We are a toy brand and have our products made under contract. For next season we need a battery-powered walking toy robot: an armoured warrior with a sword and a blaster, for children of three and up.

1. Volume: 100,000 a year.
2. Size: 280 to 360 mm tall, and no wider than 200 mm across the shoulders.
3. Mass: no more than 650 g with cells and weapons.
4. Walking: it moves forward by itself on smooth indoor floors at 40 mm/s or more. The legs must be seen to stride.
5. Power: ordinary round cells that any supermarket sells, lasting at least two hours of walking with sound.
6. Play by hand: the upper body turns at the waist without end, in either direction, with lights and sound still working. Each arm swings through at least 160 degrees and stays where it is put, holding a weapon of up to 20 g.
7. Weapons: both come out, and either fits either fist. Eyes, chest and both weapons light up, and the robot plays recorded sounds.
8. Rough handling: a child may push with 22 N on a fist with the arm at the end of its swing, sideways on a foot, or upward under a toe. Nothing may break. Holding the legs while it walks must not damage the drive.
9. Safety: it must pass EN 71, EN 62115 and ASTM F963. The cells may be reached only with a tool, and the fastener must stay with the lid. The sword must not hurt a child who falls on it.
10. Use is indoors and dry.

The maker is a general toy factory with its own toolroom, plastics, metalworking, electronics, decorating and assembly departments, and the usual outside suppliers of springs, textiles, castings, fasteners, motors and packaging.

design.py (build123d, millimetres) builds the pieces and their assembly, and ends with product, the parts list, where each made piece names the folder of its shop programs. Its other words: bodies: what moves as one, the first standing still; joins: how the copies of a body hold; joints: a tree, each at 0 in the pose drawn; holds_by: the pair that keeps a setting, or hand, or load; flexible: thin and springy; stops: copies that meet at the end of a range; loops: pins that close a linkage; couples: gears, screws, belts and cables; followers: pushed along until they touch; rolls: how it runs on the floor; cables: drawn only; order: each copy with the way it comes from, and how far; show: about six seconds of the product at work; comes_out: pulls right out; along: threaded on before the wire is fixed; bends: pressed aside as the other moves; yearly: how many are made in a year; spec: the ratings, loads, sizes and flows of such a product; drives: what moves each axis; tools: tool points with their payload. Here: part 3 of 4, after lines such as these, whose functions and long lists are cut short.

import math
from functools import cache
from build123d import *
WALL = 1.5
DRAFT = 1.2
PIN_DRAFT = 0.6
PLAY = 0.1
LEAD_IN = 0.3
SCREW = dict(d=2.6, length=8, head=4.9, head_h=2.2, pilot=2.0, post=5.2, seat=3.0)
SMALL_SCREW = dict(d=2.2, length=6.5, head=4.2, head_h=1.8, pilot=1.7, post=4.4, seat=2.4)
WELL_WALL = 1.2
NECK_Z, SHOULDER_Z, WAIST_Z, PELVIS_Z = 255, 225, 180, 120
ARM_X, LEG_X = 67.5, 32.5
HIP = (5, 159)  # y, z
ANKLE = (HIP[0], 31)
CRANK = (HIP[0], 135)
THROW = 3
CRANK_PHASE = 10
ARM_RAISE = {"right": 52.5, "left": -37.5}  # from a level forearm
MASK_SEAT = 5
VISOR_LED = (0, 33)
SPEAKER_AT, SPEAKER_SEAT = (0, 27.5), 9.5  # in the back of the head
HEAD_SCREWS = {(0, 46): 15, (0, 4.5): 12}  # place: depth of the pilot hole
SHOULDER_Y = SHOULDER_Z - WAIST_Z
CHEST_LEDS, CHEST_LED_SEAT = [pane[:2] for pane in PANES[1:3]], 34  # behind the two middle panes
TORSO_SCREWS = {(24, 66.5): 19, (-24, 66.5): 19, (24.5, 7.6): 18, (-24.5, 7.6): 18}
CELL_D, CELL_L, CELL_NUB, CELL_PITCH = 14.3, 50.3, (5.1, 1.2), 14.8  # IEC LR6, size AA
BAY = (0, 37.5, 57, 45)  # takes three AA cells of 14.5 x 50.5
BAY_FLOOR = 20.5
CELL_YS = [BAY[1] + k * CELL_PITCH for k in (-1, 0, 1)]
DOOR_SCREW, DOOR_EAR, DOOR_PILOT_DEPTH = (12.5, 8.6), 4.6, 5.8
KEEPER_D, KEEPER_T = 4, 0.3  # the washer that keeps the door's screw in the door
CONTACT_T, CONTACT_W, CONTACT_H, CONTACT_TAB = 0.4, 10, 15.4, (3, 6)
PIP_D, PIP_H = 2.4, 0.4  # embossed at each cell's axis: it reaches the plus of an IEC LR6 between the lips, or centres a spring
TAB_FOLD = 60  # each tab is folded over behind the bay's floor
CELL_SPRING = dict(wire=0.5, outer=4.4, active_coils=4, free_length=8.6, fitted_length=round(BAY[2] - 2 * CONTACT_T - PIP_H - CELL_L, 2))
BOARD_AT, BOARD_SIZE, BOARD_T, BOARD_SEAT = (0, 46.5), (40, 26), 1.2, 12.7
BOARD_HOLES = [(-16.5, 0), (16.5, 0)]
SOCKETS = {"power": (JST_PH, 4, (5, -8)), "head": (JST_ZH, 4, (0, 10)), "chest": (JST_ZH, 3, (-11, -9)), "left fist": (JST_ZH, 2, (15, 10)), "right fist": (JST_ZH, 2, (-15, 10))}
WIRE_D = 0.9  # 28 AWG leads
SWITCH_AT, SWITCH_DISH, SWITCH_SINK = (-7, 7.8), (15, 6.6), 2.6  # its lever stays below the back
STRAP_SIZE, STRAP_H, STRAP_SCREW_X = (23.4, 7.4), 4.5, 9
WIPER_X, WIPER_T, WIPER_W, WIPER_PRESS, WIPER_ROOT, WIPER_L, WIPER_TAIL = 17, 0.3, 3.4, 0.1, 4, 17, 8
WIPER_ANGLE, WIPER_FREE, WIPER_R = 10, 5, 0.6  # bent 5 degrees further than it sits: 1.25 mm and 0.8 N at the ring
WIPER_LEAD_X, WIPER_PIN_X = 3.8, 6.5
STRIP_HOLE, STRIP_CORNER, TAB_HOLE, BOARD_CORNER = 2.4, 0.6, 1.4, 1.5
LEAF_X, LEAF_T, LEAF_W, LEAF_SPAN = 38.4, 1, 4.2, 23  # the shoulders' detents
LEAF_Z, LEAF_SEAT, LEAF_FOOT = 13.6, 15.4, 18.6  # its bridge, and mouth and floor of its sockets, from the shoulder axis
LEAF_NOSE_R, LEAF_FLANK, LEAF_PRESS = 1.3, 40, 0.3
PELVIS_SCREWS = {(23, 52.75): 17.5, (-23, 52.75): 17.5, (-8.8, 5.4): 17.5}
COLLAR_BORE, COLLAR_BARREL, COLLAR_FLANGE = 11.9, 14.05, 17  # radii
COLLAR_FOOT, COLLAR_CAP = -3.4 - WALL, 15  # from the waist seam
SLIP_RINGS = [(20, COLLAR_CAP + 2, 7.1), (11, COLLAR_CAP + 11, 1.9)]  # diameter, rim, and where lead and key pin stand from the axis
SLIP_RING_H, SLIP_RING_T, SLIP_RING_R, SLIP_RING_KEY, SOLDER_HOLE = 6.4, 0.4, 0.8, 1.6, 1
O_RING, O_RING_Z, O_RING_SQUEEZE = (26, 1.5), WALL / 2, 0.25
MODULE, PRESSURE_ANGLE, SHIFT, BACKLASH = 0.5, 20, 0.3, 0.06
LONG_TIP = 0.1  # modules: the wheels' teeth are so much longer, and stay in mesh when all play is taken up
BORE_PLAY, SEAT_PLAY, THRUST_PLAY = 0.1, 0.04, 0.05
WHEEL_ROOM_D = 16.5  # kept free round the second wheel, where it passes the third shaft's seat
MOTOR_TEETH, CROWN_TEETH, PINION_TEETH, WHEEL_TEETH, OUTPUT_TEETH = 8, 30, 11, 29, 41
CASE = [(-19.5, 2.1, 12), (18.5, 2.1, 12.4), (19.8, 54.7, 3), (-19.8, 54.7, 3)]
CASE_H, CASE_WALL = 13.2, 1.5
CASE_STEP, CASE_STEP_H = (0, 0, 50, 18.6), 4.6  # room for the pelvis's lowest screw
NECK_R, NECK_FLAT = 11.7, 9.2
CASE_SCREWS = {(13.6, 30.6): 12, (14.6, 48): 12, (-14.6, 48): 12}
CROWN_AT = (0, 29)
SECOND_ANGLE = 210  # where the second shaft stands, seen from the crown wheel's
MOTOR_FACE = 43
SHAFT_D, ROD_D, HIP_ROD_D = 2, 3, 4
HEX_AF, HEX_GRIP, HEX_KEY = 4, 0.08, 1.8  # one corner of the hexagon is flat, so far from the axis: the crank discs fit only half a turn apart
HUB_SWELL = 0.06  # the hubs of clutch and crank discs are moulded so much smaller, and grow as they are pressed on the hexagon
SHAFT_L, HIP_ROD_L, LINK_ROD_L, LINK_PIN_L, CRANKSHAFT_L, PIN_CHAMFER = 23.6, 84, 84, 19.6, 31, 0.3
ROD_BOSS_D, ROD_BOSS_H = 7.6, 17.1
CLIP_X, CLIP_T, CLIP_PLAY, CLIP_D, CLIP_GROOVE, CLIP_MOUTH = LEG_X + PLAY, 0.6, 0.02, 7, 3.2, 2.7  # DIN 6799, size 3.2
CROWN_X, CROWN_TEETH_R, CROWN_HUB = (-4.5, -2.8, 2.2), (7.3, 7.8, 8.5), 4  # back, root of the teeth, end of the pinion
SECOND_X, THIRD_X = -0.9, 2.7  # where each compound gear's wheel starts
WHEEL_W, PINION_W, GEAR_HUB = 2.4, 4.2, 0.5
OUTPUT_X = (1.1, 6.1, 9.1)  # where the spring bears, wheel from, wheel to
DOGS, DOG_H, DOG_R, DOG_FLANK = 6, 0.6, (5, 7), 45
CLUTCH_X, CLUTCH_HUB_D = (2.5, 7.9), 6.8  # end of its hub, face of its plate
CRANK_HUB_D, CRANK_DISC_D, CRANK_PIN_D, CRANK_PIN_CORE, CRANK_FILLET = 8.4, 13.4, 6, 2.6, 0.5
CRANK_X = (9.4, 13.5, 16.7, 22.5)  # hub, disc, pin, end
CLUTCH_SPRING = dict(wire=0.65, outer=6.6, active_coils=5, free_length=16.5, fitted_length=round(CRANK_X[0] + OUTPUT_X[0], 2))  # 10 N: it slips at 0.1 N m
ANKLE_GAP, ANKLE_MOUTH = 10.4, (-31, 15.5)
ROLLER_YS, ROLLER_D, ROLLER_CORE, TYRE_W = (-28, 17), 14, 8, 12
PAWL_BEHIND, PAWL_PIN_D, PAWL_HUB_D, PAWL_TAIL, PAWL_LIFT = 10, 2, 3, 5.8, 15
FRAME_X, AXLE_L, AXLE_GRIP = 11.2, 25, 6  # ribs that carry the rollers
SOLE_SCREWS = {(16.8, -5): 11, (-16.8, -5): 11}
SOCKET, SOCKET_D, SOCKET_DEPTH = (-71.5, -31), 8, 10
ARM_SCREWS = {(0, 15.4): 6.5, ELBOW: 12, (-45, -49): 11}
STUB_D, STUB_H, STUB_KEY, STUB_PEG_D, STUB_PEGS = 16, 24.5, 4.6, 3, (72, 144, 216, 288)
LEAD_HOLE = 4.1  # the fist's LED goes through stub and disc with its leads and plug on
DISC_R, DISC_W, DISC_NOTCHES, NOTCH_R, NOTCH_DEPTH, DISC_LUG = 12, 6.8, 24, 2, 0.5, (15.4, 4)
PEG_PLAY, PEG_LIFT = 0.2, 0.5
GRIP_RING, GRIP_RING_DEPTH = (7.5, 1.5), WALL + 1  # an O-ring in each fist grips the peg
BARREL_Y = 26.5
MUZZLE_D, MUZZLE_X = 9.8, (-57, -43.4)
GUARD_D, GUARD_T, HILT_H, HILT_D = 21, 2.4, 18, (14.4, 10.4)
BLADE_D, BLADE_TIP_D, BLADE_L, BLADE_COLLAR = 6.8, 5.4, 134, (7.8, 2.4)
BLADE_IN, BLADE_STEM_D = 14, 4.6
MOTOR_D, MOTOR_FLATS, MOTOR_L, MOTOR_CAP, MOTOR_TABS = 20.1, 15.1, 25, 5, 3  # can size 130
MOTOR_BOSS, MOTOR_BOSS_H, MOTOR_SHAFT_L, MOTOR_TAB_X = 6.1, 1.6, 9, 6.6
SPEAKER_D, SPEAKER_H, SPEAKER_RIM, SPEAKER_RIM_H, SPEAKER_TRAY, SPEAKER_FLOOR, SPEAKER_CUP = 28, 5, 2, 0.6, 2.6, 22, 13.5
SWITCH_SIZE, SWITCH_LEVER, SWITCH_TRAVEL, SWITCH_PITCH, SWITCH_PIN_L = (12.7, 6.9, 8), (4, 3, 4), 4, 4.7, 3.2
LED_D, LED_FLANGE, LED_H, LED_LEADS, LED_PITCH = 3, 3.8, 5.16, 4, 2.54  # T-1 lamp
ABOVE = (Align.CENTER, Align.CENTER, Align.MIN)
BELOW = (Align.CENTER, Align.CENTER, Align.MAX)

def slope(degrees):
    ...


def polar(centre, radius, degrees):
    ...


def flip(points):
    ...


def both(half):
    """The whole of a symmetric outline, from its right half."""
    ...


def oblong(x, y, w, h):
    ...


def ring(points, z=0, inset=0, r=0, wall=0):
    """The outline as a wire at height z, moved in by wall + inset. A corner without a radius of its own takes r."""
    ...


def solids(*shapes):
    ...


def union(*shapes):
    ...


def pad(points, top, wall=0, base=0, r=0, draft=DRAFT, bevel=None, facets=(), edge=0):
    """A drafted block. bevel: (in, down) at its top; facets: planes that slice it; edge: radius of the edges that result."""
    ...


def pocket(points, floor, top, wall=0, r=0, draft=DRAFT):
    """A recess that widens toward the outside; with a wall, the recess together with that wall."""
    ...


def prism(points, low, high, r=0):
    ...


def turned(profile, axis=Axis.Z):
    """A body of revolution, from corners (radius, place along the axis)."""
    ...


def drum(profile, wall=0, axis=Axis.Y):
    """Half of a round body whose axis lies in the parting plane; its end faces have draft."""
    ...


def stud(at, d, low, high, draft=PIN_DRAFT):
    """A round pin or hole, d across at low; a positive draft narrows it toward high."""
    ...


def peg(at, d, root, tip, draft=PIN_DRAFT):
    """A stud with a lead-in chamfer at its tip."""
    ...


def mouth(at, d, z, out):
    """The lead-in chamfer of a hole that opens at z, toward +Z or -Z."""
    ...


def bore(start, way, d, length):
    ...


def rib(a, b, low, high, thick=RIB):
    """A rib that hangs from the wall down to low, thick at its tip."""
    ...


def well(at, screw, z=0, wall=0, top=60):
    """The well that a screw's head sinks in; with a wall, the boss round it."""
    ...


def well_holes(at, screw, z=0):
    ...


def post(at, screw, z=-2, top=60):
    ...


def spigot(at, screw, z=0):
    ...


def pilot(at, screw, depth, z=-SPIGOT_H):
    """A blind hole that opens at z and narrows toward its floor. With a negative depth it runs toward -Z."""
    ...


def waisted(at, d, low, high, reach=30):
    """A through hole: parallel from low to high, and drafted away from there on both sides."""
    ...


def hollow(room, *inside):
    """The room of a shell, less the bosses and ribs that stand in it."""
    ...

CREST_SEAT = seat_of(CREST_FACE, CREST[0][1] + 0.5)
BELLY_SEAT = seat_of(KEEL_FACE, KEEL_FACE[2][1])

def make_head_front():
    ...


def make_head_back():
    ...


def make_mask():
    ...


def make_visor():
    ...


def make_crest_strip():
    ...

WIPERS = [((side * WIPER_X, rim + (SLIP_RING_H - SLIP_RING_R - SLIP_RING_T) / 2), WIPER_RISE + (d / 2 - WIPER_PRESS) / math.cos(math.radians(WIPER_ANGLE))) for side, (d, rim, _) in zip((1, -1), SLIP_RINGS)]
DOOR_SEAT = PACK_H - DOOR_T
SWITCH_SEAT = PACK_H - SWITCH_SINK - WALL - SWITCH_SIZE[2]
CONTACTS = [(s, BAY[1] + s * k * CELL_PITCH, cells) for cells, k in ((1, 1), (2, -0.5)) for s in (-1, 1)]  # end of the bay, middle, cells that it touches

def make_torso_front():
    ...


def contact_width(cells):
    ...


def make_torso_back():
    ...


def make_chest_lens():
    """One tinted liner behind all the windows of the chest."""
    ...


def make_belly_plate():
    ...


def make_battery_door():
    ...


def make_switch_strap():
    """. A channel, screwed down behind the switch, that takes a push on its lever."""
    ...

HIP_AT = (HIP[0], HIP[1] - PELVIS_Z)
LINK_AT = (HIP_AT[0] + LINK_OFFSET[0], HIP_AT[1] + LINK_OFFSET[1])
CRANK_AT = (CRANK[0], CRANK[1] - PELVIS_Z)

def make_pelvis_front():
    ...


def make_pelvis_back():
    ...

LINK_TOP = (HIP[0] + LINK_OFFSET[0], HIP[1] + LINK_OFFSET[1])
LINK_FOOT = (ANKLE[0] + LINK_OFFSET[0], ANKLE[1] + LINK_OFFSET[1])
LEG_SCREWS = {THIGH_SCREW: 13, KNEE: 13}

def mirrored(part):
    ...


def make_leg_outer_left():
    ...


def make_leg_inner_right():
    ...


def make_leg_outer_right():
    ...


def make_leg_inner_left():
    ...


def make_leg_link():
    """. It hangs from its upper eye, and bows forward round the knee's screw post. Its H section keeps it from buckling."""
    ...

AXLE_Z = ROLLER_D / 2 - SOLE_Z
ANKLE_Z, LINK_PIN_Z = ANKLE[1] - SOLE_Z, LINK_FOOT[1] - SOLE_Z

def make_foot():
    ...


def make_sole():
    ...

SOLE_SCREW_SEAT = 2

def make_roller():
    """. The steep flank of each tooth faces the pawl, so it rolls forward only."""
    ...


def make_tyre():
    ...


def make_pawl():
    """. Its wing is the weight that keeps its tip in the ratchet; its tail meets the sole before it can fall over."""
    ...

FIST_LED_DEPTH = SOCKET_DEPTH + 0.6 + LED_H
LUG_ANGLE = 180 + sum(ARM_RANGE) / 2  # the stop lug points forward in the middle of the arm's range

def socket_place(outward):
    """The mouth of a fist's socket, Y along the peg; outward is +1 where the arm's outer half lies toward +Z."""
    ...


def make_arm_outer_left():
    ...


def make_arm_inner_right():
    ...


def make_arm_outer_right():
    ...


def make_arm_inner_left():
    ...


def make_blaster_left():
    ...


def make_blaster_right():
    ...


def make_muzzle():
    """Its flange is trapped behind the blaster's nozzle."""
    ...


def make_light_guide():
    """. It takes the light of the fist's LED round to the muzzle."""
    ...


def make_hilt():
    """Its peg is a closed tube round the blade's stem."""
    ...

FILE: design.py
def make_blade():
    """A clear rod that bends before it breaks, cemented under its collar. Its stem takes the light from the fist's LED, and its taper and the voids in its core shed it."""
    r, tip, stem, foot, (collar, high) = BLADE_D / 2, BLADE_TIP_D / 2, BLADE_STEM_D / 2, -HILT_H - SOCKET_DEPTH, BLADE_COLLAR
    with BuildPart() as blade:
        with BuildSketch():
            with BuildLine():
                Polyline((0, BLADE_L), (0, foot), (stem - LEAD_IN, foot + 0.05), (stem, foot + LEAD_IN), (stem, 0.2 - BLADE_IN), (r, 3 - BLADE_IN), (r, 0), (collar / 2, 0.02), (collar / 2, high - 0.5), (r, high), (tip, BLADE_L - tip))
                RadiusArc((tip, BLADE_L - tip), (0, BLADE_L), -tip)
            make_face()
        revolve(axis=Axis.Y)
    return blade.part


# ================================================================ walking drive
def centres(pinion, wheel):
    return MODULE * (pinion + wheel) / 2


def bearing(a, b):
    return math.degrees(math.atan2(b[1] - a[1], b[0] - a[0]))


def third_shaft():
    """Where the third shaft meshes with both the second and the crankshaft."""
    near, far, span = centres(PINION_TEETH, WHEEL_TEETH), centres(PINION_TEETH, OUTPUT_TEETH), math.dist(SECOND_AT, CRANK_AT)
    return polar(SECOND_AT, near, bearing(SECOND_AT, CRANK_AT) - math.degrees(math.acos((near**2 + span**2 - far**2) / (2 * near * span))))


SECOND_AT = polar(CROWN_AT, centres(PINION_TEETH, WHEEL_TEETH), SECOND_ANGLE)
THIRD_AT = third_shaft()
COMPOUND_L = WHEEL_W + PINION_W
GEAR_SPANS = {CROWN_AT: (CROWN_X[0] - CROWN_HUB, CROWN_X[2]), SECOND_AT: (SECOND_X - GEAR_HUB, SECOND_X + COMPOUND_L), THIRD_AT: (THIRD_X - GEAR_HUB, THIRD_X + COMPOUND_L)}
RODS = {HIP_AT: HIP_ROD_D, LINK_AT: ROD_D}
MOTOR_TOP = MOTOR_FACE + MOTOR_L
MOTOR_PINION = (4, 8.6)  # from the motor's face
RATIO = CROWN_TEETH / MOTOR_TEETH * (WHEEL_TEETH / PINION_TEETH) ** 2 * OUTPUT_TEETH / PINION_TEETH


def half_tooth(count, shift, r):
    """Half the angle of an involute tooth at radius r, in radians."""
    pitch, pressure = MODULE * count / 2, math.radians(PRESSURE_ANGLE)
    involute = lambda angle: math.tan(angle) - angle
    return (MODULE * (math.pi / 2 + 2 * shift * math.tan(pressure)) - BACKLASH) / (2 * pitch) + involute(pressure) - involute(math.acos(min(pitch * math.cos(pressure) / r, 1)))


def teeth(count, shift):
    """The outline of an involute spur gear, with a tooth on its X axis."""
    pitch = MODULE * count / 2
    base = pitch * math.cos(math.radians(PRESSURE_ANGLE))
    root, tip = pitch - MODULE * (1.25 - shift + LONG_TIP * (count == PINION_TEETH)), pitch + MODULE * (1 + shift + LONG_TIP * (count > PINION_TEETH))
    half = lambda r: math.degrees(half_tooth(count, shift, r))
    start = max(base, root)
    with BuildSketch() as outline:
        with BuildLine():
            for k in range(count):
                at = lambda r, side: polar((0, 0), r, 360 * k / count + side * half(r))
                for side in (-1, 1):
                    ThreePointArc(*(at(r, side) for r in (start, (start + tip) / 2, tip)))
                    if root < base:
                        Line(at(root, side), at(base, side))
                Line(at(tip, -1), at(tip, 1))
                Line(at(root, 1), polar((0, 0), root, 360 * (k + 1) / count - half(root)))
        make_face()
    return outline.sketch.face()


def spur(count, shift, low, high):
    return Solid.extrude(Pos(0, 0, low) * teeth(count, shift), (0, 0, high - low))


def hexagon(flats, low, high, key=None):
    """With a key, the corner on +Y is cut off at that distance from the axis."""
    return prism(hex_outline(flats, key), low, high)


def hex_outline(flats, key=None):
    reach = flats / math.sqrt(3)
    top = [(s * (reach - key) * math.sqrt(3), key) for s in (1, -1)] if key else [(0, reach)]
    return [*top, *(polar((0, 0), reach, 150 + 60 * k) for k in range(5))]


def make_motor_pinion():
    with BuildPart() as pinion:
        add(spur(MOTOR_TEETH, SHIFT, *MOTOR_PINION))
        Hole(SHAFT_D / 2 - 0.03)
        add(mouth((0, 0), SHAFT_D - 0.06, MOTOR_PINION[0], -1), mode=Mode.SUBTRACT)
    return pinion.part


def face_tooth(radius):
    """The section of a crown tooth: at each radius it is the rack that rolls on the motor's pinion there."""
    rolling, base = radius * MOTOR_TEETH / CROWN_TEETH, MODULE * MOTOR_TEETH / 2 * math.cos(math.radians(PRESSURE_ANGLE))
    half = lambda h: rolling * (math.pi / MOTOR_TEETH - half_tooth(MOTOR_TEETH, SHIFT, rolling)) - BACKLASH / 2 + (h - rolling) * math.tan(math.acos(base / rolling))
    tip, foot = MODULE * (MOTOR_TEETH / 2 + SHIFT - 1), -CROWN_X[1] - MODULE / 2
    return Plane.YZ.offset(radius) * ring(both([(half(foot) + 0.01, CROWN_X[1] - 0.05), (half(foot), -foot), (half(tip), -tip)]))


def make_crown_gear():
    """Its face teeth mesh with the motor's pinion, at right angles. The long hub keeps it from tipping."""
    back, root, end = CROWN_X
    with BuildPart() as gear:
        add([stud((0, 0), 2 * CROWN_TEETH_R[-1] + 0.2, root, back), stud((0, 0), 4.2, back, back - CROWN_HUB), spur(PINION_TEETH, SHIFT, root, end)])
        with PolarLocations(0, CROWN_TEETH):
            add(Solid.make_loft([face_tooth(radius) for radius in CROWN_TEETH_R], ruled=True))
        Hole((SHAFT_D + BORE_PLAY) / 2)
    return gear.part


def make_compound_gear():
    with BuildPart() as gear:
        add([spur(WHEEL_TEETH, -SHIFT, 0, WHEEL_W), spur(PINION_TEETH, SHIFT, WHEEL_W, COMPOUND_L), stud((0, 0), 4, 0, -GEAR_HUB)])
        Hole((SHAFT_D + BORE_PLAY) / 2)
    return gear.part


def dogs(play):
    """Radial ribs on the clutch's face, whose flanks lift the output gear when the legs are held."""
    run, face = DOG_H / slope(DOG_FLANK), CLUTCH_X[1]
    section = [(-0.4 - run - play, face), (0.4 + run + play, face), (0.4 + play, face - DOG_H - play), (-0.4 - play, face - DOG_H - play)]
    return [Rot(0, 0, 360 * k / DOGS) * (Plane.YZ * prism(section, DOG_R[0] - 4 * play, DOG_R[1] + 4 * play)) for k in range(DOGS)]


def make_output_gear():
    """It turns and slides on the clutch's hub; the spring presses it on to the clutch's ribs."""
    face, low, high = OUTPUT_X
    with BuildPart() as gear:
        add([spur(OUTPUT_TEETH, -SHIFT, low, high), stud((0, 0), CLUTCH_HUB_D + 2.5, low, face)])
        add([stud((0, 0), 2 * DOG_R[1] + 1, CLUTCH_X[1], high, 0), stud((0, 0), CLUTCH_HUB_D + BORE_PLAY, CLUTCH_X[0] - 0.2, high, -PIN_DRAFT), *dogs(0.04)], mode=Mode.SUBTRACT)
        Hole(HEX_AF / math.sqrt(3) + 0.15)
    return gear.part

def make_clutch():
    """It is pressed on the crankshaft's hexagon, and the left crank disc backs it."""
    end, face = CLUTCH_X
    with BuildPart() as clutch:
        add([stud((0, 0), 2 * DOG_R[1] + 0.5, face, CRANK_X[0], 0), peg((0, 0), CLUTCH_HUB_D + 0.1 - HUB_SWELL, face, end), *dogs(0)])
        add([hexagon(HEX_AF - HEX_GRIP, end, CRANK_X[0]), mouth((0, 0), HEX_AF + 0.4, end, -1)], mode=Mode.SUBTRACT)
    return clutch.part


def make_crank_disc():
    """Its hub is the crankshaft's journal; its pin swings one leg."""
    hub, disc, pin, end = CRANK_X
    with BuildPart() as crank:
        add([peg((0, 0), CRANK_HUB_D + 0.05 - HUB_SWELL, disc, hub), stud((0, 0), CRANK_DISC_D, disc, pin), peg((THROW, 0), CRANK_PIN_D, pin, end)])
        fillet(crank.edges().filter_by(GeomType.CIRCLE).filter_by_position(Axis.Z, pin, pin).sort_by(SortBy.RADIUS)[0], CRANK_FILLET)
        add([hexagon(HEX_AF - HEX_GRIP, hub, CRANKSHAFT_L / 2, HEX_KEY - HEX_GRIP / 2), mouth((0, 0), HEX_AF + 0.4, hub, -1), stud((THROW, 0), CRANK_PIN_CORE, end, pin + 0.5)], mode=Mode.SUBTRACT)
    return crank.part


def make_crankshaft():
    with BuildPart() as shaft:
        with BuildSketch():
            Polygon(*hex_outline(HEX_AF, HEX_KEY), align=None)
        extrude(amount=CRANKSHAFT_L / 2, both=True)
    return shaft.part


def pin(d, length, grooves=()):
    with BuildPart() as wire:
        Cylinder(d / 2, length)
        chamfer(wire.edges().filter_by(GeomType.CIRCLE), PIN_CHAMFER)
        for z in grooves:
            with BuildSketch(Plane.XY.offset(z)):
                Circle(d)
                Circle(CLIP_GROOVE / 2, mode=Mode.SUBTRACT)
            extrude(amount=CLIP_T / 2 + CLIP_PLAY, both=True, mode=Mode.SUBTRACT)
    return wire.part


def make_gear_shaft():
    return pin(SHAFT_D, SHAFT_L)


def make_roller_axle():
    return pin(SHAFT_D, AXLE_L)


def make_link_pin():
    return pin(ROD_D, LINK_PIN_L)


def make_link_rod():
    """It slides through the gearbox; ribs in the legs' outer halves trap its ends."""
    return pin(ROD_D, LINK_ROD_L)


def make_hip_rod():
    """It slides through the gearbox, and centres itself between the legs' E-clips."""
    return pin(HIP_ROD_D, HIP_ROD_L, [s * (CLIP_X + CLIP_T / 2) for s in (1, -1)])


def coil(spring):
    with BuildPart() as tube:
        Cylinder(spring["outer"] / 2, spring["fitted_length"], align=ABOVE)
        Hole(spring["outer"] / 2 - spring["wire"])
    return tube.part


def make_clutch_spring():
    return coil(CLUTCH_SPRING)


def motor_neck(wall=0):
    """It wraps the motor; the waist collar sits over its flats."""
    low, high = MOTOR_FACE - wall, MOTOR_TOP + CASE_WALL + 0.2
    return solids(drum([(NECK_R, low), (NECK_R, high)], wall) & pad(oblong(0, MOTOR_FACE + 10, 30, 50), NECK_FLAT - 0.1 * (wall > 0), wall))[0]


def case_room(right, wall=CASE_WALL):
    room = union(pad(CASE, CASE_H, wall, draft=0.8), motor_neck(wall))
    return room - pocket(oblong(*CASE_STEP), CASE_STEP_H, 20, wall) if right else room


def case_openings():
    """For the motor's terminals and its rear bearing."""
    return [pad(oblong(0, MOTOR_TOP + 1, 2 * MOTOR_TAB_X + 3, 4), 4.6, base=-1)]


def wheel_rooms():
    """In the right half, the crown wheel passes the second shaft's seat, and the second wheel the third's."""
    crown = stud(CROWN_AT, 2 * CROWN_TEETH_R[-1] + 1.5, 0, PLAY - CROWN_X[0] + 0.3, 0)
    return {SECOND_AT: crown, THIRD_AT: stud(SECOND_AT, WHEEL_ROOM_D, GEAR_HUB - SECOND_X, -THIRD_X, -PIN_DRAFT)}


def case_half(right):
    with BuildPart() as case:
        add([pad(CASE, CASE_H, draft=0.8), motor_neck(), *(peg(at, ROD_BOSS_D - 0.1, CASE_H - 1, ROD_BOSS_H) for at in RODS)])
        inside = [rib((-25, MOTOR_FACE - 0.8), (25, MOTOR_FACE - 0.8), -2, 20, 1.3) - bore((0, MOTOR_FACE - 3, 0), (0, 1, 0), MOTOR_BOSS + PLAY, 4)]
        inside += [stud(at, d + 2.4, 8, 20, -PIN_DRAFT) for at, d in RODS.items()]
        inside.append(stud(CRANK_AT, CRANK_HUB_D + 2.6, CRANK_X[0] + 0.2, 20, -PIN_DRAFT))
        if right:
            add(pocket(oblong(*CASE_STEP), CASE_STEP_H, 20), mode=Mode.SUBTRACT)
            inside += [well(at, SMALL_SCREW, wall=WELL_WALL) for at in CASE_SCREWS]
            inside += [rib((x, y), (1.5 * x, y), -2, 20, 4.4) for x, y in CASE_SCREWS]
        else:
            inside += [post(at, SMALL_SCREW) for at in CASE_SCREWS]
        add(hollow(case_room(right), inside), mode=Mode.SUBTRACT)
        rooms = wheel_rooms() if right else {}
        for at, (low, high) in GEAR_SPANS.items():
            tip = THRUST_PLAY - low if right else 2 * PLAY - THRUST_PLAY + high
            seat = stud(at, SHAFT_D + 2, tip, CASE_H - 1, -PIN_DRAFT)
            add(seat - rooms[at] if at in rooms else seat)
            add(stud(at, SHAFT_D + SEAT_PLAY, SHAFT_L / 2 + PLAY, tip - 1, -0.55), mode=Mode.SUBTRACT)
        add([waisted(at, d + BORE_PLAY, CASE_H, ROD_BOSS_H - 1, 8) for at, d in RODS.items()], mode=Mode.SUBTRACT)
        add([waisted(CRANK_AT, CRANK_HUB_D + 0.14, CASE_H - 2, CASE_H, 5), *case_openings()], mode=Mode.SUBTRACT)
        add([mouth(CRANK_AT, CRANK_HUB_D + 0.14, CASE_H, 1), *(mouth(at, d + BORE_PLAY, ROD_BOSS_H, 1) for at, d in RODS.items())], mode=Mode.SUBTRACT)
        if right:
            add(solids([well_holes(at, SMALL_SCREW) for at in CASE_SCREWS]), mode=Mode.SUBTRACT)
        else:
            add([spigot(at, SMALL_SCREW) for at in CASE_SCREWS])
            add([pilot(at, SMALL_SCREW, depth) for at, depth in CASE_SCREWS.items()], mode=Mode.SUBTRACT)
    return case.part


def make_gearbox_left():
    return case_half(False)


def make_gearbox_right():
    return mirrored(case_half(True))


# ================================================================ waist and shoulders
STEMS = [(d / 2 - SLIP_RING_T + 0.03, rim + SLIP_RING_H - SLIP_RING_T) for d, rim, _ in SLIP_RINGS]  # radius and top of the seat of each ring


def collar_core():
    """The side core that forms the collar's bore, with its flats and a hole for each ring's lead."""
    (wide, step), (narrow, top) = STEMS
    profile = [(0, COLLAR_FOOT - 30), (COLLAR_BORE + 0.2, COLLAR_FOOT - 30), (COLLAR_BORE + 0.2, COLLAR_FOOT), (COLLAR_BORE - 0.05, COLLAR_CAP), (wide - 1.4, COLLAR_CAP), (wide - WALL, step - WALL), (narrow - 1.4, step - WALL), (narrow - WALL, top - WALL), (0, top - WALL)]
    keys = [Plane.XZ * Solid.make_loft([ring(oblong(s * (NECK_FLAT + 3.1 + lean), z, 6, 1.2 - lean), -h) for h, lean in ((COLLAR_FOOT + 1, 0.2), (COLLAR_CAP + 1, 0))]) for s in (1, -1) for z in (4, -4)]
    leads = [bore((x, y - 2, 0), (0, 1, 0), 1.8, 2.2) for (_, _, x), (_, y) in zip(SLIP_RINGS, STEMS)]
    return union(turned(profile, Axis.Y).cut(*keys), leads)


def make_waist_collar():
    """Keyed on the gearbox's neck and trapped in the belt. The torso turns on it, and its stem carries the slip rings."""
    (wide, step), (narrow, top) = STEMS
    barrel, flange, groove, nose = COLLAR_BARREL, COLLAR_FLANGE, O_RING[1] * 0.63, SLIP_RING_R
    with BuildPart() as collar:
        with BuildSketch():
            with BuildLine():
                Polyline((0, COLLAR_FOOT), (barrel - 1, COLLAR_FOOT), (flange, COLLAR_FOOT + 0.15), (flange, COLLAR_FOOT + 1.85), (barrel, COLLAR_FOOT + 1.95),
                         (barrel, O_RING_Z - groove - 0.05), (O_RING[0] / 2, O_RING_Z - groove), (O_RING[0] / 2, O_RING_Z + groove), (barrel, O_RING_Z + groove + 0.05),
                         (barrel, WALL + 0.4), (flange, WALL + 0.5), (flange, 2 * WALL + 0.2), (barrel, 2 * WALL + 0.3), (barrel, COLLAR_CAP + WALL - 0.1), (wide, COLLAR_CAP + WALL),
                         (wide, step - nose), (wide - nose, step - 0.05), (narrow, step), (narrow, top - nose), (narrow - nose, top - 0.05), (0, top), close=True)
            make_face()
        revolve(axis=Axis.Y)
        add([bore((-x, y - 0.5, 0), (0, 1, 0), SLIP_RING_KEY - PLAY, 1.4) for (_, _, x), (_, y) in zip(SLIP_RINGS, STEMS)])  # they keep the rings from turning
        add(collar_core(), mode=Mode.SUBTRACT)
    return collar.part


def cup(d, wall=0):
    """The outside of a slip ring, or with a wall its inside."""
    with BuildPart() as form:
        with Locations((0, 0, wall)):
            Cylinder(d / 2 - wall, SLIP_RING_H - wall, align=ABOVE)
        fillet(form.edges().sort_by(Axis.Z)[0], SLIP_RING_R + SLIP_RING_T - wall)
    return form.part


def slip_ring_holes(k):
    """For the lead, for the key pin and, in the lower ring, for the upper ring's stem."""
    x = SLIP_RINGS[k][2]
    return [(x, SOLDER_HOLE), (-x, SLIP_RING_KEY), *([(0, round(2 * STEMS[1][0] + 0.3, 1))] if k == 0 else [])]


def slip_ring(k):
    """A drawn cup. The wiper runs on its wall; its lead is soldered in its floor before it is pressed on the collar."""
    with BuildPart() as shell:
        add(cup(SLIP_RINGS[k][0]))
        add(cup(SLIP_RINGS[k][0], SLIP_RING_T), mode=Mode.SUBTRACT)
        for x, d in slip_ring_holes(k):
            with Locations((x, 0)):
                Hole(d / 2)
    return shell.part


def make_lower_slip_ring():
    return slip_ring(0)


def make_upper_slip_ring():
    return slip_ring(1)


def make_wiper():
    """It is screwed and pinned to a post, and its tip presses on a slip ring. Its lead is soldered in the middle hole before it is fitted."""
    with BuildPart() as wiper:
        with BuildSketch(Plane.XZ):
            with BuildLine():
                FilletPolyline((WIPER_TAIL, WIPER_T / 2), (-WIPER_ROOT, WIPER_T / 2), polar((-WIPER_ROOT, WIPER_T / 2), WIPER_L, 180 - WIPER_ANGLE), radius=WIPER_R + WIPER_T / 2)
            trace(line_width=WIPER_T)
        extrude(amount=WIPER_W / 2, both=True)
        Hole(STRIP_HOLE / 2)
        with Locations((WIPER_LEAD_X, 0)):
            Hole(SOLDER_HOLE / 2)
        with Locations((WIPER_PIN_X, 0)):
            Hole(TAB_HOLE / 2)
    return wiper.part


def make_detent_disc():
    """Pegged and screwed to the shoulder stub. It keeps the arm in, the detent leaf drops into its notches, and its lug meets the stops in the torso."""
    reach, width = DISC_LUG
    with BuildPart() as disc:
        add(stud((0, 0), 2 * DISC_R + 0.08, 0, DISC_W))
        with PolarLocations(DISC_R - NOTCH_DEPTH + NOTCH_R, DISC_NOTCHES, start_angle=180 / DISC_NOTCHES):
            add(stud((0, 0), 2 * NOTCH_R, 2.2, DISC_W, -0.5), mode=Mode.SUBTRACT)
        add(pad(oblong(reach - 2.5, 0, 5, width), DISC_W, draft=PIN_DRAFT))
        add(stud((0, 0), 2 * DISC_R - 4.4, 2, DISC_W, -DRAFT), mode=Mode.SUBTRACT)
        add([peg(polar((0, 0), STUB_KEY, angle), STUB_PEG_D, 0, -1.8) for angle in STUB_PEGS])
        Hole(SCREW["d"] / 2 + 0.1)
        with Locations((STUB_KEY, 0)):
            Hole(LEAD_HOLE / 2)
    return disc.part


def make_detent_leaf():
    """A bridge whose legs are pressed into the torso's back. Drawn free: its nose reaches into the detent disc by its preload."""
    apex = DISC_R - NOTCH_DEPTH - LEAF_PRESS + LEAF_T / 2 - LEAF_NOSE_R * (1 / math.cos(math.radians(LEAF_FLANK)) - 1)
    half = [(0, apex), ((LEAF_Z - apex) / slope(LEAF_FLANK), LEAF_Z), (LEAF_SPAN / 2, LEAF_Z), (LEAF_SPAN / 2, LEAF_FOOT)]
    with BuildPart() as leaf:
        with BuildSketch():
            with BuildLine():
                FilletPolyline(*flip(half[:0:-1]), *half, radius=LEAF_NOSE_R)
            trace(line_width=LEAF_T)
        extrude(amount=LEAF_W / 2, both=True)
    return leaf.part


# ================================================================ battery contacts and board
def tab_holes(cells):
    return [((k - (cells - 1) / 2) * CELL_PITCH, 1.6 - CONTACT_TAB[1]) for k in range(cells)]


def contact_pips(cells):
    return [(x, CELL_D / 2) for x, _ in tab_holes(cells)]


def contact_outline(cells):
    """A plate behind one cell or across two, with a solder tab under each."""
    width, (tab, length) = contact_width(cells), CONTACT_TAB
    tabs = [point for x, _ in tab_holes(cells) for point in ((x - tab / 2, 0, 0.25), (x - tab / 2, -length, 0.8), (x + tab / 2, -length, 0.8), (x + tab / 2, 0, 0.25))]
    return [(-width / 2, 0, 0.5), *tabs, (width / 2, 0, 0.5), (width / 2, CONTACT_H, 1.5), (-width / 2, CONTACT_H, 1.5)]


def contact_blank(cells):
    with BuildPart() as plate:
        with BuildSketch():
            add(Face(ring(contact_outline(cells))))
            with Locations(tab_holes(cells)):
                Circle(TAB_HOLE / 2, mode=Mode.SUBTRACT)
        extrude(amount=CONTACT_T / 2, both=True)
        for face, mode in ((CONTACT_T / 2, Mode.ADD), (-CONTACT_T / 2, Mode.SUBTRACT)):
            with Locations([(*at, face) for at in contact_pips(cells)]):
                Cone(PIP_D / 2 + PIP_H, PIP_D / 2, PIP_H, align=ABOVE, mode=mode)
    return plate.part


def contact(cells):
    """Its tabs are folded over behind the bay's floor, so that it cannot lift out."""
    fold, radius, root = Axis((0, -WALL, 1.5 * CONTACT_T), (-1, 0, 0)), 1.5 * CONTACT_T, Plane.XZ.offset(WALL)
    arc = radius * math.radians(TAB_FOLD)
    tabs = [tab.moved(Pos(0, arc)).rotate(fold, TAB_FOLD) for tab in solids(contact_blank(cells).split(root.offset(arc)))]
    with BuildPart() as plate:
        add(contact_blank(cells))
        split(bisect_by=root, keep=Keep.BOTTOM)
        revolve(plate.faces().filter_by(Plane.XZ).group_by(Axis.Y)[0], fold, TAB_FOLD)
        add(tabs)
    return plate.part


def make_end_contact():
    return contact(1)


def make_bridge_contact():
    return contact(2)


def make_cell_spring():
    return coil(CELL_SPRING)


def pin_xs(kind, ways):
    return [(k - (ways - 1) / 2) * kind["pitch"] for k in range(ways)]


def make_board():
    with BuildPart() as board:
        with BuildSketch():
            RectangleRounded(*BOARD_SIZE, BOARD_CORNER)
            with Locations(BOARD_HOLES):
                Circle(STRIP_HOLE / 2, mode=Mode.SUBTRACT)
            for kind, ways, (x, y) in SOCKETS.values():
                with Locations([(x + dx, y) for dx in pin_xs(kind, ways)]):
                    Circle(kind["hole"] / 2, mode=Mode.SUBTRACT)
        extrude(amount=BOARD_T)
    return board.part


# ================================================================ bought parts
def tapping_screw(screw):
    r, head, top = screw["d"] / 2, screw["head"] / 2, screw["head_h"]
    with BuildPart() as part:
        add(turned([(0, -screw["length"]), (0.2 * r, -screw["length"]), (r, 1.6 * r - screw["length"]), (r, 0), (head, 0), (head, 0.55 * top), (0.68 * head, top), (0, top)]))
        with PolarLocations(0, 2, angular_range=180):
            add(pocket(oblong(0, 0, 0.6 * r, 0.4 * r), 0.4 * top, top + 0.1, draft=8) + Plane.XZ * prism([(-0.3 * r, 0.4 * top), (0.3 * r, 0.4 * top), (r, top), (-r, top)], -0.2 * r, 0.2 * r), mode=Mode.SUBTRACT)
    return part.part


def make_screw():
    return tapping_screw(SCREW)


def make_small_screw():
    return tapping_screw(SMALL_SCREW)


def make_keeper_washer():
    with BuildPart() as washer:
        Cylinder(KEEPER_D / 2, KEEPER_T, align=BELOW)
        Hole(SMALL_SCREW["d"] / 2)
    return washer.part


def plug_nose(kind, ways, grow=0):
    """The part of a plug that enters its socket, with the rib that lets it in one way round only."""
    length, width = (ways - 1) * kind["pitch"] + 2 * kind["ends"], kind["width"]
    return [prism(oblong(0, -kind["offset"], length - 1 + grow, width - 1 + grow), 1, kind["height"]), prism(oblong(0, -kind["offset"] - width / 2 + 0.4, 1, 0.8), 2, kind["height"])]


def socket(kind, ways, _):
    with BuildPart() as part:
        with Locations((0, -kind["offset"])):
            Box((ways - 1) * kind["pitch"] + 2 * kind["ends"], kind["width"], kind["height"], align=ABOVE)
        add(plug_nose(kind, ways), mode=Mode.SUBTRACT)
        with Locations([(x, 0, -BOARD_T - 1.5) for x in pin_xs(kind, ways)]):
            Cylinder(0.25, BOARD_T + kind["height"] + 0.5, align=ABOVE)
    return part.part


def plug(kind, ways, _):
    with BuildPart() as part:
        add(plug_nose(kind, ways, 0.02))
        with Locations((0, -kind["offset"], kind["height"])):
            Box((ways - 1) * kind["pitch"] + 2 * kind["ends"], kind["width"], kind["mated"] - kind["height"], align=ABOVE)
        with Locations([(x, 0) for x in pin_xs(kind, ways)]):
            Cylinder(0.25, kind["height"] - 0.5, align=ABOVE, mode=Mode.SUBTRACT)
    return part.part


def make_power_socket():
    return socket(*SOCKETS["power"])


def make_power_plug():
    return plug(*SOCKETS["power"])


def make_head_socket():
    return socket(*SOCKETS["head"])


def make_head_plug():
    return plug(*SOCKETS["head"])


def make_chest_socket():
    return socket(*SOCKETS["chest"])


def make_chest_plug():
    return plug(*SOCKETS["chest"])


def make_fist_socket():
    return socket(*SOCKETS["left fist"])


def make_fist_plug():
    return plug(*SOCKETS["left fist"])


def make_e_clip():
    with BuildPart() as clip:
        with BuildSketch():
            Circle(CLIP_D / 2)
            Circle(CLIP_GROOVE / 2, mode=Mode.SUBTRACT)
            Rectangle(CLIP_D, CLIP_MOUTH, align=(Align.MIN, Align.CENTER), mode=Mode.SUBTRACT)
        extrude(amount=CLIP_T)
    return clip.part


def o_ring(bore_d, cord):
    with BuildPart() as seal:
        Torus((bore_d + cord) / 2, cord / 2)
    return seal.part


def make_o_ring():
    return o_ring(*O_RING)


def make_grip_ring():
    return o_ring(*GRIP_RING)


def make_cell():
    with BuildPart() as cell:
        Cylinder(CELL_D / 2, CELL_L - CELL_NUB[1], align=ABOVE)
        chamfer(cell.edges().filter_by(GeomType.CIRCLE), 0.4)
        Cylinder(CELL_NUB[0] / 2, CELL_L, align=ABOVE)
    return cell.part


def make_led():
    with BuildPart() as led:
        Cylinder(LED_D / 2, LED_H, align=ABOVE)
        fillet(led.edges().sort_by(Axis.Z)[-1], LED_D / 2 - 0.05)
        Cylinder(LED_FLANGE / 2, 1, align=ABOVE)
        with GridLocations(LED_PITCH, 0, 2, 1):
            Box(0.5, 0.5, LED_LEADS, align=BELOW)
    return led.part


def make_motor_can():
    with BuildPart() as motor:
        for inset, top, length in ((0, 0, MOTOR_L - MOTOR_CAP), (1, MOTOR_CAP - MOTOR_L, MOTOR_CAP)):
            with BuildSketch(Plane.XY.offset(top)):
                Circle((MOTOR_D - inset) / 2)
                Rectangle(MOTOR_D, MOTOR_FLATS - inset, mode=Mode.INTERSECT)
            extrude(amount=-length)
        fillet(motor.faces().sort_by(Axis.Z)[-1].edges(), 0.9)
        Cylinder(MOTOR_BOSS / 2, MOTOR_BOSS_H, align=ABOVE)
        Cylinder(SHAFT_D / 2 + 0.02, 2 * MOTOR_BOSS_H + 2, mode=Mode.SUBTRACT)
        with Locations((0, 0, -MOTOR_L)):
            Cylinder(MOTOR_BOSS / 2, MOTOR_TABS / 2, align=BELOW)  # rear bearing
            with GridLocations(2 * MOTOR_TAB_X, 0, 2, 1):
                Box(0.4, 2, MOTOR_TABS, align=BELOW)  # terminals
    return motor.part


def make_motor_shaft():
    with BuildPart() as shaft:
        with Locations((0, 0, MOTOR_SHAFT_L)):
            Cylinder(SHAFT_D / 2, MOTOR_SHAFT_L + MOTOR_BOSS_H + 0.9, align=BELOW)
        chamfer(shaft.edges().group_by(Axis.Z)[-1], 0.2)
    return shaft.part


def make_motor_capacitor():
    """A ceramic disc, its leads bent out to the motor's terminals."""
    with BuildPart() as capacitor:
        with Locations((0, 0, 1.2)):
            Cylinder(2.2, 2)
        fillet(capacitor.edges().filter_by(GeomType.CIRCLE), 0.8)
        with Locations((0, 0, 0.25)):
            Box(2 * MOTOR_TAB_X + 0.4, 0.5, 0.5)
    return capacitor.part


def make_speaker_basket():
    rim, floor, seat = SPEAKER_D / 2 - SPEAKER_RIM - 0.8, SPEAKER_FLOOR / 2, -SPEAKER_RIM_H
    with BuildPart() as basket:
        add(turned([(0, -SPEAKER_TRAY), (floor, -SPEAKER_TRAY), (rim, seat), (SPEAKER_D / 2, seat), (SPEAKER_D / 2, seat - 0.5), (rim + 0.5, seat - 0.5), (floor + 0.4, -SPEAKER_TRAY - 0.5), (0, -SPEAKER_TRAY - 0.5)]))
        with PolarLocations((SPEAKER_CUP + SPEAKER_FLOOR) / 4, 6):
            Hole(1.1)
        add(stud((0, 0), SPEAKER_CUP, -SPEAKER_H, -SPEAKER_TRAY, 0))  # the magnet in its cup
    return basket.part


def make_speaker_cone():
    edge, coil_r, low = SPEAKER_D / 2 - SPEAKER_RIM - 0.02, SPEAKER_CUP * 0.36, 0.6 - SPEAKER_TRAY
    skin = [(0, low + 1.2), (coil_r / 2, low + 0.9), (coil_r, low), (edge - 2.8, -SPEAKER_RIM_H), (edge, -SPEAKER_RIM_H)]
    with BuildPart() as cone:
        add(turned([*skin, *((r, z + 0.25) for r, z in skin[::-1])]))
    return cone.part


def make_speaker_gasket():
    with BuildPart() as gasket:
        Cylinder(SPEAKER_D / 2, SPEAKER_RIM_H, align=BELOW)
        Hole(SPEAKER_D / 2 - SPEAKER_RIM)
    return gasket.part


SPEAKER_PADS = [(s * SPEAKER_CUP / 10, -(SPEAKER_FLOOR + SPEAKER_CUP) / 4, -SPEAKER_TRAY - 1.3) for s in (1, -1)]


def make_speaker_terminals():
    with BuildPart() as terminals:
        with Locations((0, SPEAKER_PADS[0][1], -SPEAKER_TRAY - 0.5)):
            Box(5.1, 3.6, 0.6, align=BELOW)
        with Locations(SPEAKER_PADS):
            Cylinder(1.1, 0.2, align=ABOVE)
    return terminals.part


def make_switch_body():
    length, width, height = SWITCH_SIZE
    with BuildPart() as body:
        Box(length - 0.4, width - 0.4, height, align=ABOVE)
        with Locations((0, 0, height)):
            Box(length, width, height - 0.8, align=BELOW)  # steel frame
            Box(SWITCH_LEVER[0] + SWITCH_TRAVEL + 0.2, SWITCH_LEVER[1] + 0.2, 2, mode=Mode.SUBTRACT)
        with GridLocations(SWITCH_PITCH, 0, 3, 1):
            Box(1.2, 0.4, SWITCH_PIN_L, align=BELOW)
    return body.part


def make_switch_lever():
    with BuildPart() as lever:
        with Locations((-SWITCH_TRAVEL / 2, 0, SWITCH_SIZE[2] - 0.95)):
            Box(*SWITCH_LEVER[:2], SWITCH_LEVER[2] + 0.95, align=ABOVE)
    return lever.part


# ================================================================ where the pieces stand
SIDES = {"left": 1, "right": -1}
FRONT, BACK, SIDE = Plane.XZ.location, Plane((0, 0, 0), x_dir=(-1, 0, 0), z_dir=(0, 1, 0)).location, Plane.YZ.location
HEAD_FRONT, HEAD_BACK, TORSO_FRONT, TORSO_BACK, PELVIS_FRONT, PELVIS_BACK = (Pos(0, 0, z) * half for z in (NECK_Z, WAIST_Z, PELVIS_Z) for half in (FRONT, BACK))
GEARBOX = Pos(0, 0, PELVIS_Z) * SIDE
MOTOR = Plane((0, 0, PELVIS_Z + MOTOR_FACE), x_dir=(0, 1, 0), z_dir=(0, 0, -1)).location


def facing(sign, at=(0, 0), z=0, turn=0):
    """A place at height z on the +Z or the -Z side of a parting plane, looking away from it."""
    return Pos(*at, sign * z) * Rot(0, 0, turn) * Rot(90 - 90 * sign, 0, 0)


def in_back(at, z, x_dir, z_dir=(0, 0, -1)):
    return TORSO_BACK * Plane((*at, z), x_dir=x_dir, z_dir=z_dir).location


def meshing(angle, count, at, other_count, other_at):
    """The angle of a gear whose gap takes a tooth of the gear at the first place."""
    line = bearing(at, other_at)
    return line + 180 + (180 - (angle - line) * count) / other_count


CRANK_ANGLE = 90 + CRANK_PHASE
THIRD_TURN = meshing(CRANK_ANGLE, OUTPUT_TEETH, CRANK_AT, PINION_TEETH, THIRD_AT)
SECOND_TURN = meshing(THIRD_TURN, WHEEL_TEETH, THIRD_AT, PINION_TEETH, SECOND_AT)
CROWN_TURN = meshing(SECOND_TURN, WHEEL_TEETH, SECOND_AT, PINION_TEETH, CROWN_AT)
MOTOR_TURN = -90 - ((CROWN_TURN - 90) * CROWN_TEETH + 180) / MOTOR_TEETH
CRANKSHAFT = GEARBOX * Pos(*CRANK_AT) * Rot(0, 0, CRANK_ANGLE)
CRANK_PIN = {side: polar(CRANK, s * THROW, CRANK_ANGLE) for side, s in SIDES.items()}
SWING = {side: bearing(HIP, CRANK_PIN[side]) + 90 for side in SIDES}
HIP_SWING = math.degrees(math.asin(THROW / math.dist(HIP, CRANK)))
LEG = {side: Pos(s * LEG_X, *HIP) * Rot(SWING[side], 0, 0) * Pos(0, -HIP[0], -HIP[1]) * SIDE for side, s in SIDES.items()}
LINK = {side: Pos(s * LEG_X, *LINK_TOP) * Rot(SWING[side], 0, 0) * SIDE for side, s in SIDES.items()}
SOLE = {side: Pos((LEG[side] * Pos(*ANKLE)).position - Vector(0, ANKLE[0], ANKLE_Z)) for side in SIDES}
ROLLERS = {f"{side} {end}": SOLE[side] * Pos(0, y, AXLE_Z) * SIDE for side in SIDES for end, y in zip(("front", "rear"), ROLLER_YS)}
ARM = {side: Pos(s * ARM_X, 0, SHOULDER_Z) * Rot(-ARM_RAISE[side], 0, 0) * SIDE for side, s in SIDES.items()}
DISC = {side: ARM[side] * facing(-s, z=STUB_H, turn=LUG_ANGLE) for side, s in SIDES.items()}
GRIP = {side: ARM[side] * socket_place(s) * Pos(0, PEG_LIFT) for side, s in SIDES.items()}
HILT = GRIP["left"] * Rot(-90, 0, 0)
LEAVES = {side: in_back((-s * LEAF_X, SHOULDER_Y), 0, (0, 1, 0), (1, 0, 0)) for side, s in SIDES.items()}
SLIP_RING_PLACES = [Pos(0, 0, WAIST_Z + rim + SLIP_RING_H) * facing(-1) for _, rim, _ in SLIP_RINGS]
WIPER_PLACES = [in_back(at, seat, (at[0], 0, 0)) for at, seat in WIPERS]
BOARD = in_back(BOARD_AT, BOARD_SEAT, (-1, 0, 0))
PLUGS = {name: BOARD * Pos(*at, BOARD_T) for name, (_, _, at) in SOCKETS.items()}
SPEAKER = HEAD_BACK * Pos(*SPEAKER_AT, SPEAKER_SEAT)
SWITCH = TORSO_BACK * Pos(*SWITCH_AT, SWITCH_SEAT) * Rot(0, 0, 180)  # off: its lever stands over the pin that has no lead
STRAP = in_back(SWITCH_AT, SWITCH_SEAT, (1, 0, 0))
CELL_WAYS = (-1, 1, -1)  # where each cell's plus looks
CELL_END = BAY[2] / 2 - CONTACT_T
END_CONTACTS, BRIDGE_CONTACTS = ([in_back((s * (CELL_END + CONTACT_T / 2), y), BAY_FLOOR, (0, -s, 0), (-s, 0, 0)) for s, y, cells in CONTACTS if cells == k] for k in (1, 2))
LEDS = {
    "visor": HEAD_FRONT * Pos(*VISOR_LED, MASK_SEAT - 0.7 * WALL - 1),
    "right chest": TORSO_FRONT * Pos(*CHEST_LEDS[0], CHEST_LED_SEAT - 1),
    "left chest": TORSO_FRONT * Pos(*CHEST_LEDS[1], CHEST_LED_SEAT - 1),
    **{f"{side} fist": ARM[side] * Plane((SOCKET[0], SOCKET[1] - FIST_LED_DEPTH, 0), x_dir=(0, 0, 1), z_dir=(0, 1, 0)).location for side in SIDES},
}


def cell_places(end):
    return [in_back((way * end, y), BAY_FLOOR + CELL_D / 2, (0, 1, 0), (way, 0, 0)) for way, y in zip(CELL_WAYS, CELL_YS)]


# Every screw, by the joint that it closes.
SCREWS = {
    **{f"{side} sole": [SOLE[side] * Pos(0, 0, SOLE_SCREW_SEAT) * facing(-1, at) for at in SOLE_SCREWS] for side in SIDES},
    **{f"{side} leg": [LEG[side] * facing(s, at, SCREW["seat"] + ANKLE_GAP * (at == ANKLE)) for at in (*LEG_SCREWS, ANKLE)] for side, s in SIDES.items()},
    **{f"{side} arm": [ARM[side] * facing(-s, at, SCREW["seat"]) for at in ARM_SCREWS] for side, s in SIDES.items()},
    **{f"{side} disc": [DISC[side] * Pos(0, 0, 2)] for side in SIDES},
    "torso": [TORSO_BACK * Pos(*at, SCREW["seat"]) for at in TORSO_SCREWS],
}
SMALL_SCREWS = {
    "gearbox": [GEARBOX * facing(-1, at, SMALL_SCREW["seat"]) for at in CASE_SCREWS],
    "pelvis": [PELVIS_BACK * Pos(*at, SMALL_SCREW["seat"]) for at in flip(PELVIS_SCREWS)],
    "head": [HEAD_BACK * Pos(*at, SMALL_SCREW["seat"]) for at in HEAD_SCREWS],
    "board": [BOARD * Pos(*at, BOARD_T) for at in BOARD_HOLES],
    "wipers": [place * Pos(0, 0, WIPER_T) for place in WIPER_PLACES],
    "strap": [STRAP * Pos(s * STRAP_SCREW_X, 0, WALL) for s in (1, -1)],
    "door": [TORSO_BACK * Pos(*DOOR_SCREW, DOOR_SEAT + 1)],
}

if __name__ == "__main__":
    screw, small_screw, grip_ring, e_clip, led, cell, cell_spring = make_screw(), make_small_screw(), make_grip_ring(), make_e_clip(), make_led(), make_cell(), make_cell_spring()
    gear_shaft, compound_gear, crank_disc, detent_disc, detent_leaf, wiper = make_gear_shaft(), make_compound_gear(), make_crank_disc(), make_detent_disc(), make_detent_leaf(), make_wiper()
    foot, sole, leg_link, link_pin, roller, roller_axle, tyre, pawl = make_foot(), make_sole(), make_leg_link(), make_link_pin(), make_roller(), make_roller_axle(), make_tyre(), make_pawl()
    end_contact, bridge_contact, fist_socket, fist_plug = make_end_contact(), make_bridge_contact(), make_fist_socket(), make_fist_plug()
    assembly = Compound(children=[
        PELVIS_FRONT * make_pelvis_front(),  # Pelvis front-1
        PELVIS_BACK * make_pelvis_back(),  # Pelvis back-1
        GEARBOX * make_gearbox_left(),  # Gearbox left-1
        GEARBOX * make_gearbox_right(),  # Gearbox right-1
        MOTOR * make_motor_can(),  # Motor can-1
        MOTOR * make_motor_shaft(),  # Motor shaft-1
        MOTOR * facing(-1, z=MOTOR_L + MOTOR_TABS) * make_motor_capacitor(),  # Motor capacitor-1

        MOTOR * Rot(0, 0, MOTOR_TURN) * make_motor_pinion(),  # Motor pinion-1
        *[GEARBOX * Pos(*at) * gear_shaft for at in GEAR_SPANS],  # Gear shaft
        GEARBOX * facing(1, CROWN_AT, 0, CROWN_TURN) * make_crown_gear(),  # Crown gear-1
        GEARBOX * facing(1, SECOND_AT, SECOND_X, SECOND_TURN) * compound_gear,  # Compound gear-1
        GEARBOX * facing(1, THIRD_AT, THIRD_X, THIRD_TURN) * compound_gear,  # Compound gear-2
        CRANKSHAFT * make_output_gear(),  # Output gear-1
        CRANKSHAFT * make_crankshaft(),  # Crankshaft-1
        CRANKSHAFT * make_clutch(),  # Clutch-1
        CRANKSHAFT * Pos(0, 0, -CRANK_X[0]) * make_clutch_spring(),  # Clutch spring-1
        *[CRANKSHAFT * facing(s, turn=90 - 90 * s) * crank_disc for s in SIDES.values()],  # Crank disc
        GEARBOX * Pos(*HIP_AT) * make_hip_rod(),  # Hip rod-1
        GEARBOX * Pos(*LINK_AT) * make_link_rod(),  # Link rod-1
        *[GEARBOX * facing(s, HIP_AT, CLIP_X, 90) * e_clip for s in SIDES.values()],  # E-clip
        TORSO_FRONT * make_waist_collar(),  # Waist collar-1
        Pos(0, 0, WAIST_Z + O_RING_Z) * make_o_ring(),  # O-ring-1
        SLIP_RING_PLACES[0] * make_lower_slip_ring(),  # Lower slip ring-1
        SLIP_RING_PLACES[1] * make_upper_slip_ring(),  # Upper slip ring-1
        LEG["left"] * make_leg_outer_left(),  # Leg outer left-1
        LEG["left"] * make_leg_inner_left(),  # Leg inner left-1
        LEG["right"] * make_leg_outer_right(),  # Leg outer right-1
        LEG["right"] * make_leg_inner_right(),  # Leg inner right-1
        *[place * leg_link for place in LINK.values()],  # Leg link
        *[place * foot for place in SOLE.values()],  # Foot
        *[place * sole for place in SOLE.values()],  # Sole
        *[place * Pos(0, LINK_FOOT[0], LINK_PIN_Z) * SIDE * link_pin for place in SOLE.values()],  # Link pin
        *[place * roller for place in ROLLERS.values()],  # Roller
        *[place * roller_axle for place in ROLLERS.values()],  # Roller axle
        *[place * tyre for place in ROLLERS.values()],  # Tyre
        *[place * Pos(PAWL_BEHIND, 0) * pawl for place in ROLLERS.values()],  # Pawl
        TORSO_FRONT * make_torso_front(),  # Torso front-1
        TORSO_BACK * make_torso_back(),  # Torso back-1
        TORSO_FRONT * make_chest_lens(),  # Chest lens-1
        TORSO_FRONT * BELLY_SEAT.location * make_belly_plate(),  # Belly plate-1
        TORSO_BACK * Pos(0, 0, DOOR_SEAT) * make_battery_door(),  # Battery door-1
        *[place * end_contact for place in END_CONTACTS],  # End contact
        *[place * bridge_contact for place in BRIDGE_CONTACTS],  # Bridge contact
        *[place * cell_spring for place in cell_places(-CELL_END)],  # Cell spring
        *[place * cell for place in cell_places(CELL_END - PIP_H - CELL_L)],  # Cell
        BOARD * make_board(),  # Board-1
        PLUGS["power"] * make_power_socket(),  # Power socket-1
        PLUGS["power"] * make_power_plug(),  # Power plug-1
        PLUGS["head"] * make_head_socket(),  # Head socket-1
        PLUGS["head"] * make_head_plug(),  # Head plug-1
        PLUGS["chest"] * make_chest_socket(),  # Chest socket-1
        PLUGS["chest"] * make_chest_plug(),  # Chest plug-1
        *[PLUGS[f"{side} fist"] * fist_socket for side in SIDES],  # Fist socket
        *[PLUGS[f"{side} fist"] * fist_plug for side in SIDES],  # Fist plug
        SPEAKER * make_speaker_basket(),  # Speaker basket-1
        SPEAKER * make_speaker_cone(),  # Speaker cone-1
        SPEAKER * make_speaker_gasket(),  # Speaker gasket-1
        SPEAKER * make_speaker_terminals(),  # Speaker terminals-1
        SWITCH * make_switch_body(),  # Switch body-1
        SWITCH * make_switch_lever(),  # Switch lever-1
        STRAP * make_switch_strap(),  # Switch strap-1
        *[place * wiper for place in WIPER_PLACES],  # Wiper
        *[place * detent_leaf for place in LEAVES.values()],  # Detent leaf
        *[place * led for place in LEDS.values()],  # LED
        HEAD_FRONT * make_head_front(),  # Head front-1
        HEAD_BACK * make_head_back(),  # Head back-1
        HEAD_FRONT * make_mask(),  # Mask-1
        HEAD_FRONT * make_visor(),  # Visor-1
        HEAD_FRONT * CREST_SEAT.location * make_crest_strip(),  # Crest strip-1
        ARM["left"] * make_arm_outer_left(),  # Arm outer left-1
        ARM["left"] * make_arm_inner_left(),  # Arm inner left-1
        ARM["right"] * make_arm_outer_right(),  # Arm outer right-1
        ARM["right"] * make_arm_inner_right(),  # Arm inner right-1
        *[place * detent_disc for place in DISC.values()],  # Detent disc
        *[place * Pos(0, -PEG_LIFT - GRIP_RING_DEPTH) * FRONT * grip_ring for place in GRIP.values()],  # Grip ring
        GRIP["right"] * make_blaster_left(),  # Blaster left-1
        GRIP["right"] * make_blaster_right(),  # Blaster right-1
        GRIP["right"] * make_light_guide(),  # Light guide-1
        GRIP["right"] * Pos(MUZZLE_X[1], BARREL_Y) * Rot(0, -90, 0) * make_muzzle(),  # Muzzle-1
        HILT * make_hilt(),  # Hilt-1
        GRIP["left"] * Pos(0, HILT_H) * make_blade(),  # Blade-1
        *[place * screw for places in SCREWS.values() for place in places],  # Screw
        *[place * small_screw for places in SMALL_SCREWS.values() for place in places],  # Small screw
        TORSO_BACK * Pos(*DOOR_SCREW, DOOR_SEAT) * make_keeper_washer(),  # Keeper washer-1
    ])


# ================================================================ the product
X, Y, Z = [1, 0, 0], [0, 1, 0], [0, 0, 1]
RED, YELLOW, BLUE, GREY, SILVER, WHITE, TINTED = "#dc2429 plastic", "#fbb514 plastic", "#123ca8 plastic", "#5c5c60 plastic", "#c9cbd0 plastic", "#f0ece2 plastic", "#8a4a3c plastic"
POM, PIN_STEEL, ROD_STEEL = "acetal (POM)", "cold-heading steel C10C", "bolt steel 23MnB4"
MOTOR_UNIT, SPEAKER_UNIT, SWITCH_UNIT = "small brushed DC motor 130, 6 V, 12500 rpm", "small loudspeaker 28 x 5, 8 ohm, 0.5 W", "slide switch SPDT, 12.7 x 6.9, 4 mm travel, lever 4"
MOTOR_TORQUE, MOTOR_RPM, EFFICIENCY = 0.0007, 7500, 0.65  # N m and speed under load at 4.5 V; four meshes of moulded gears
NUMBER = {"left": 1, "right": 2}


def made(material, finish, *names, **more):
    return {name: {"folder": name.lower().replace(" ", "_"), "material": material, "finish": finish, **more} for name in names}


def ones(*names):
    return [f"{name}-1" for name in names]


def copies(name, *numbers):
    return [f"{name}-{k}" for k in numbers]


def screws(*joints):
    """The copies of the screws that close these joints."""
    listed = [(joint, f"{name}-{k}") for name, table in (("Screw", SCREWS), ("Small screw", SMALL_SCREWS)) for k, joint in enumerate([j for j in table for _ in table[j]], 1)]
    return [copy for joint, copy in listed if joint in joints]


def spot(place, *point):
    return [round(v, 3) for v in (place * Pos(*point or (0, 0, 0))).position]


def way(place, *direction):
    return [round(v, 5) for v in (place * Pos(*direction)).position - place.position]


def hinge(name, on, moves, at, axis=X, **more):
    return {"name": name, "type": "hinge", "on": on, "moves": moves, "at": at, "axis": axis, **more}


def put(names, come=None, travel=40, sign=1, **more):
    return {"put": [names] if isinstance(names, str) else names, **({"from": [sign * v for v in come], "travel": travel} if come else {}), **more}


def lead(colour, *stops):
    """A lead through (body, point) stops, rounded off between them."""
    points = [Vector(point) for _, point in stops]
    runs = [(b - a).normalized() for a, b in zip(points, points[1:])]
    ways = [(a + b).normalized() for a, b in zip([runs[0], *runs], [*runs, runs[-1]])]
    return {"d": WIRE_D, "finish": f"{colour} plastic", "through": [[body, [round(v, 2) for v in p], [round(v, 3) for v in w]] for (body, _), p, w in zip(stops, points, ways)]}


def on(body, *points, place=Pos()):
    return [(body, spot(place, *point)) for point in points]
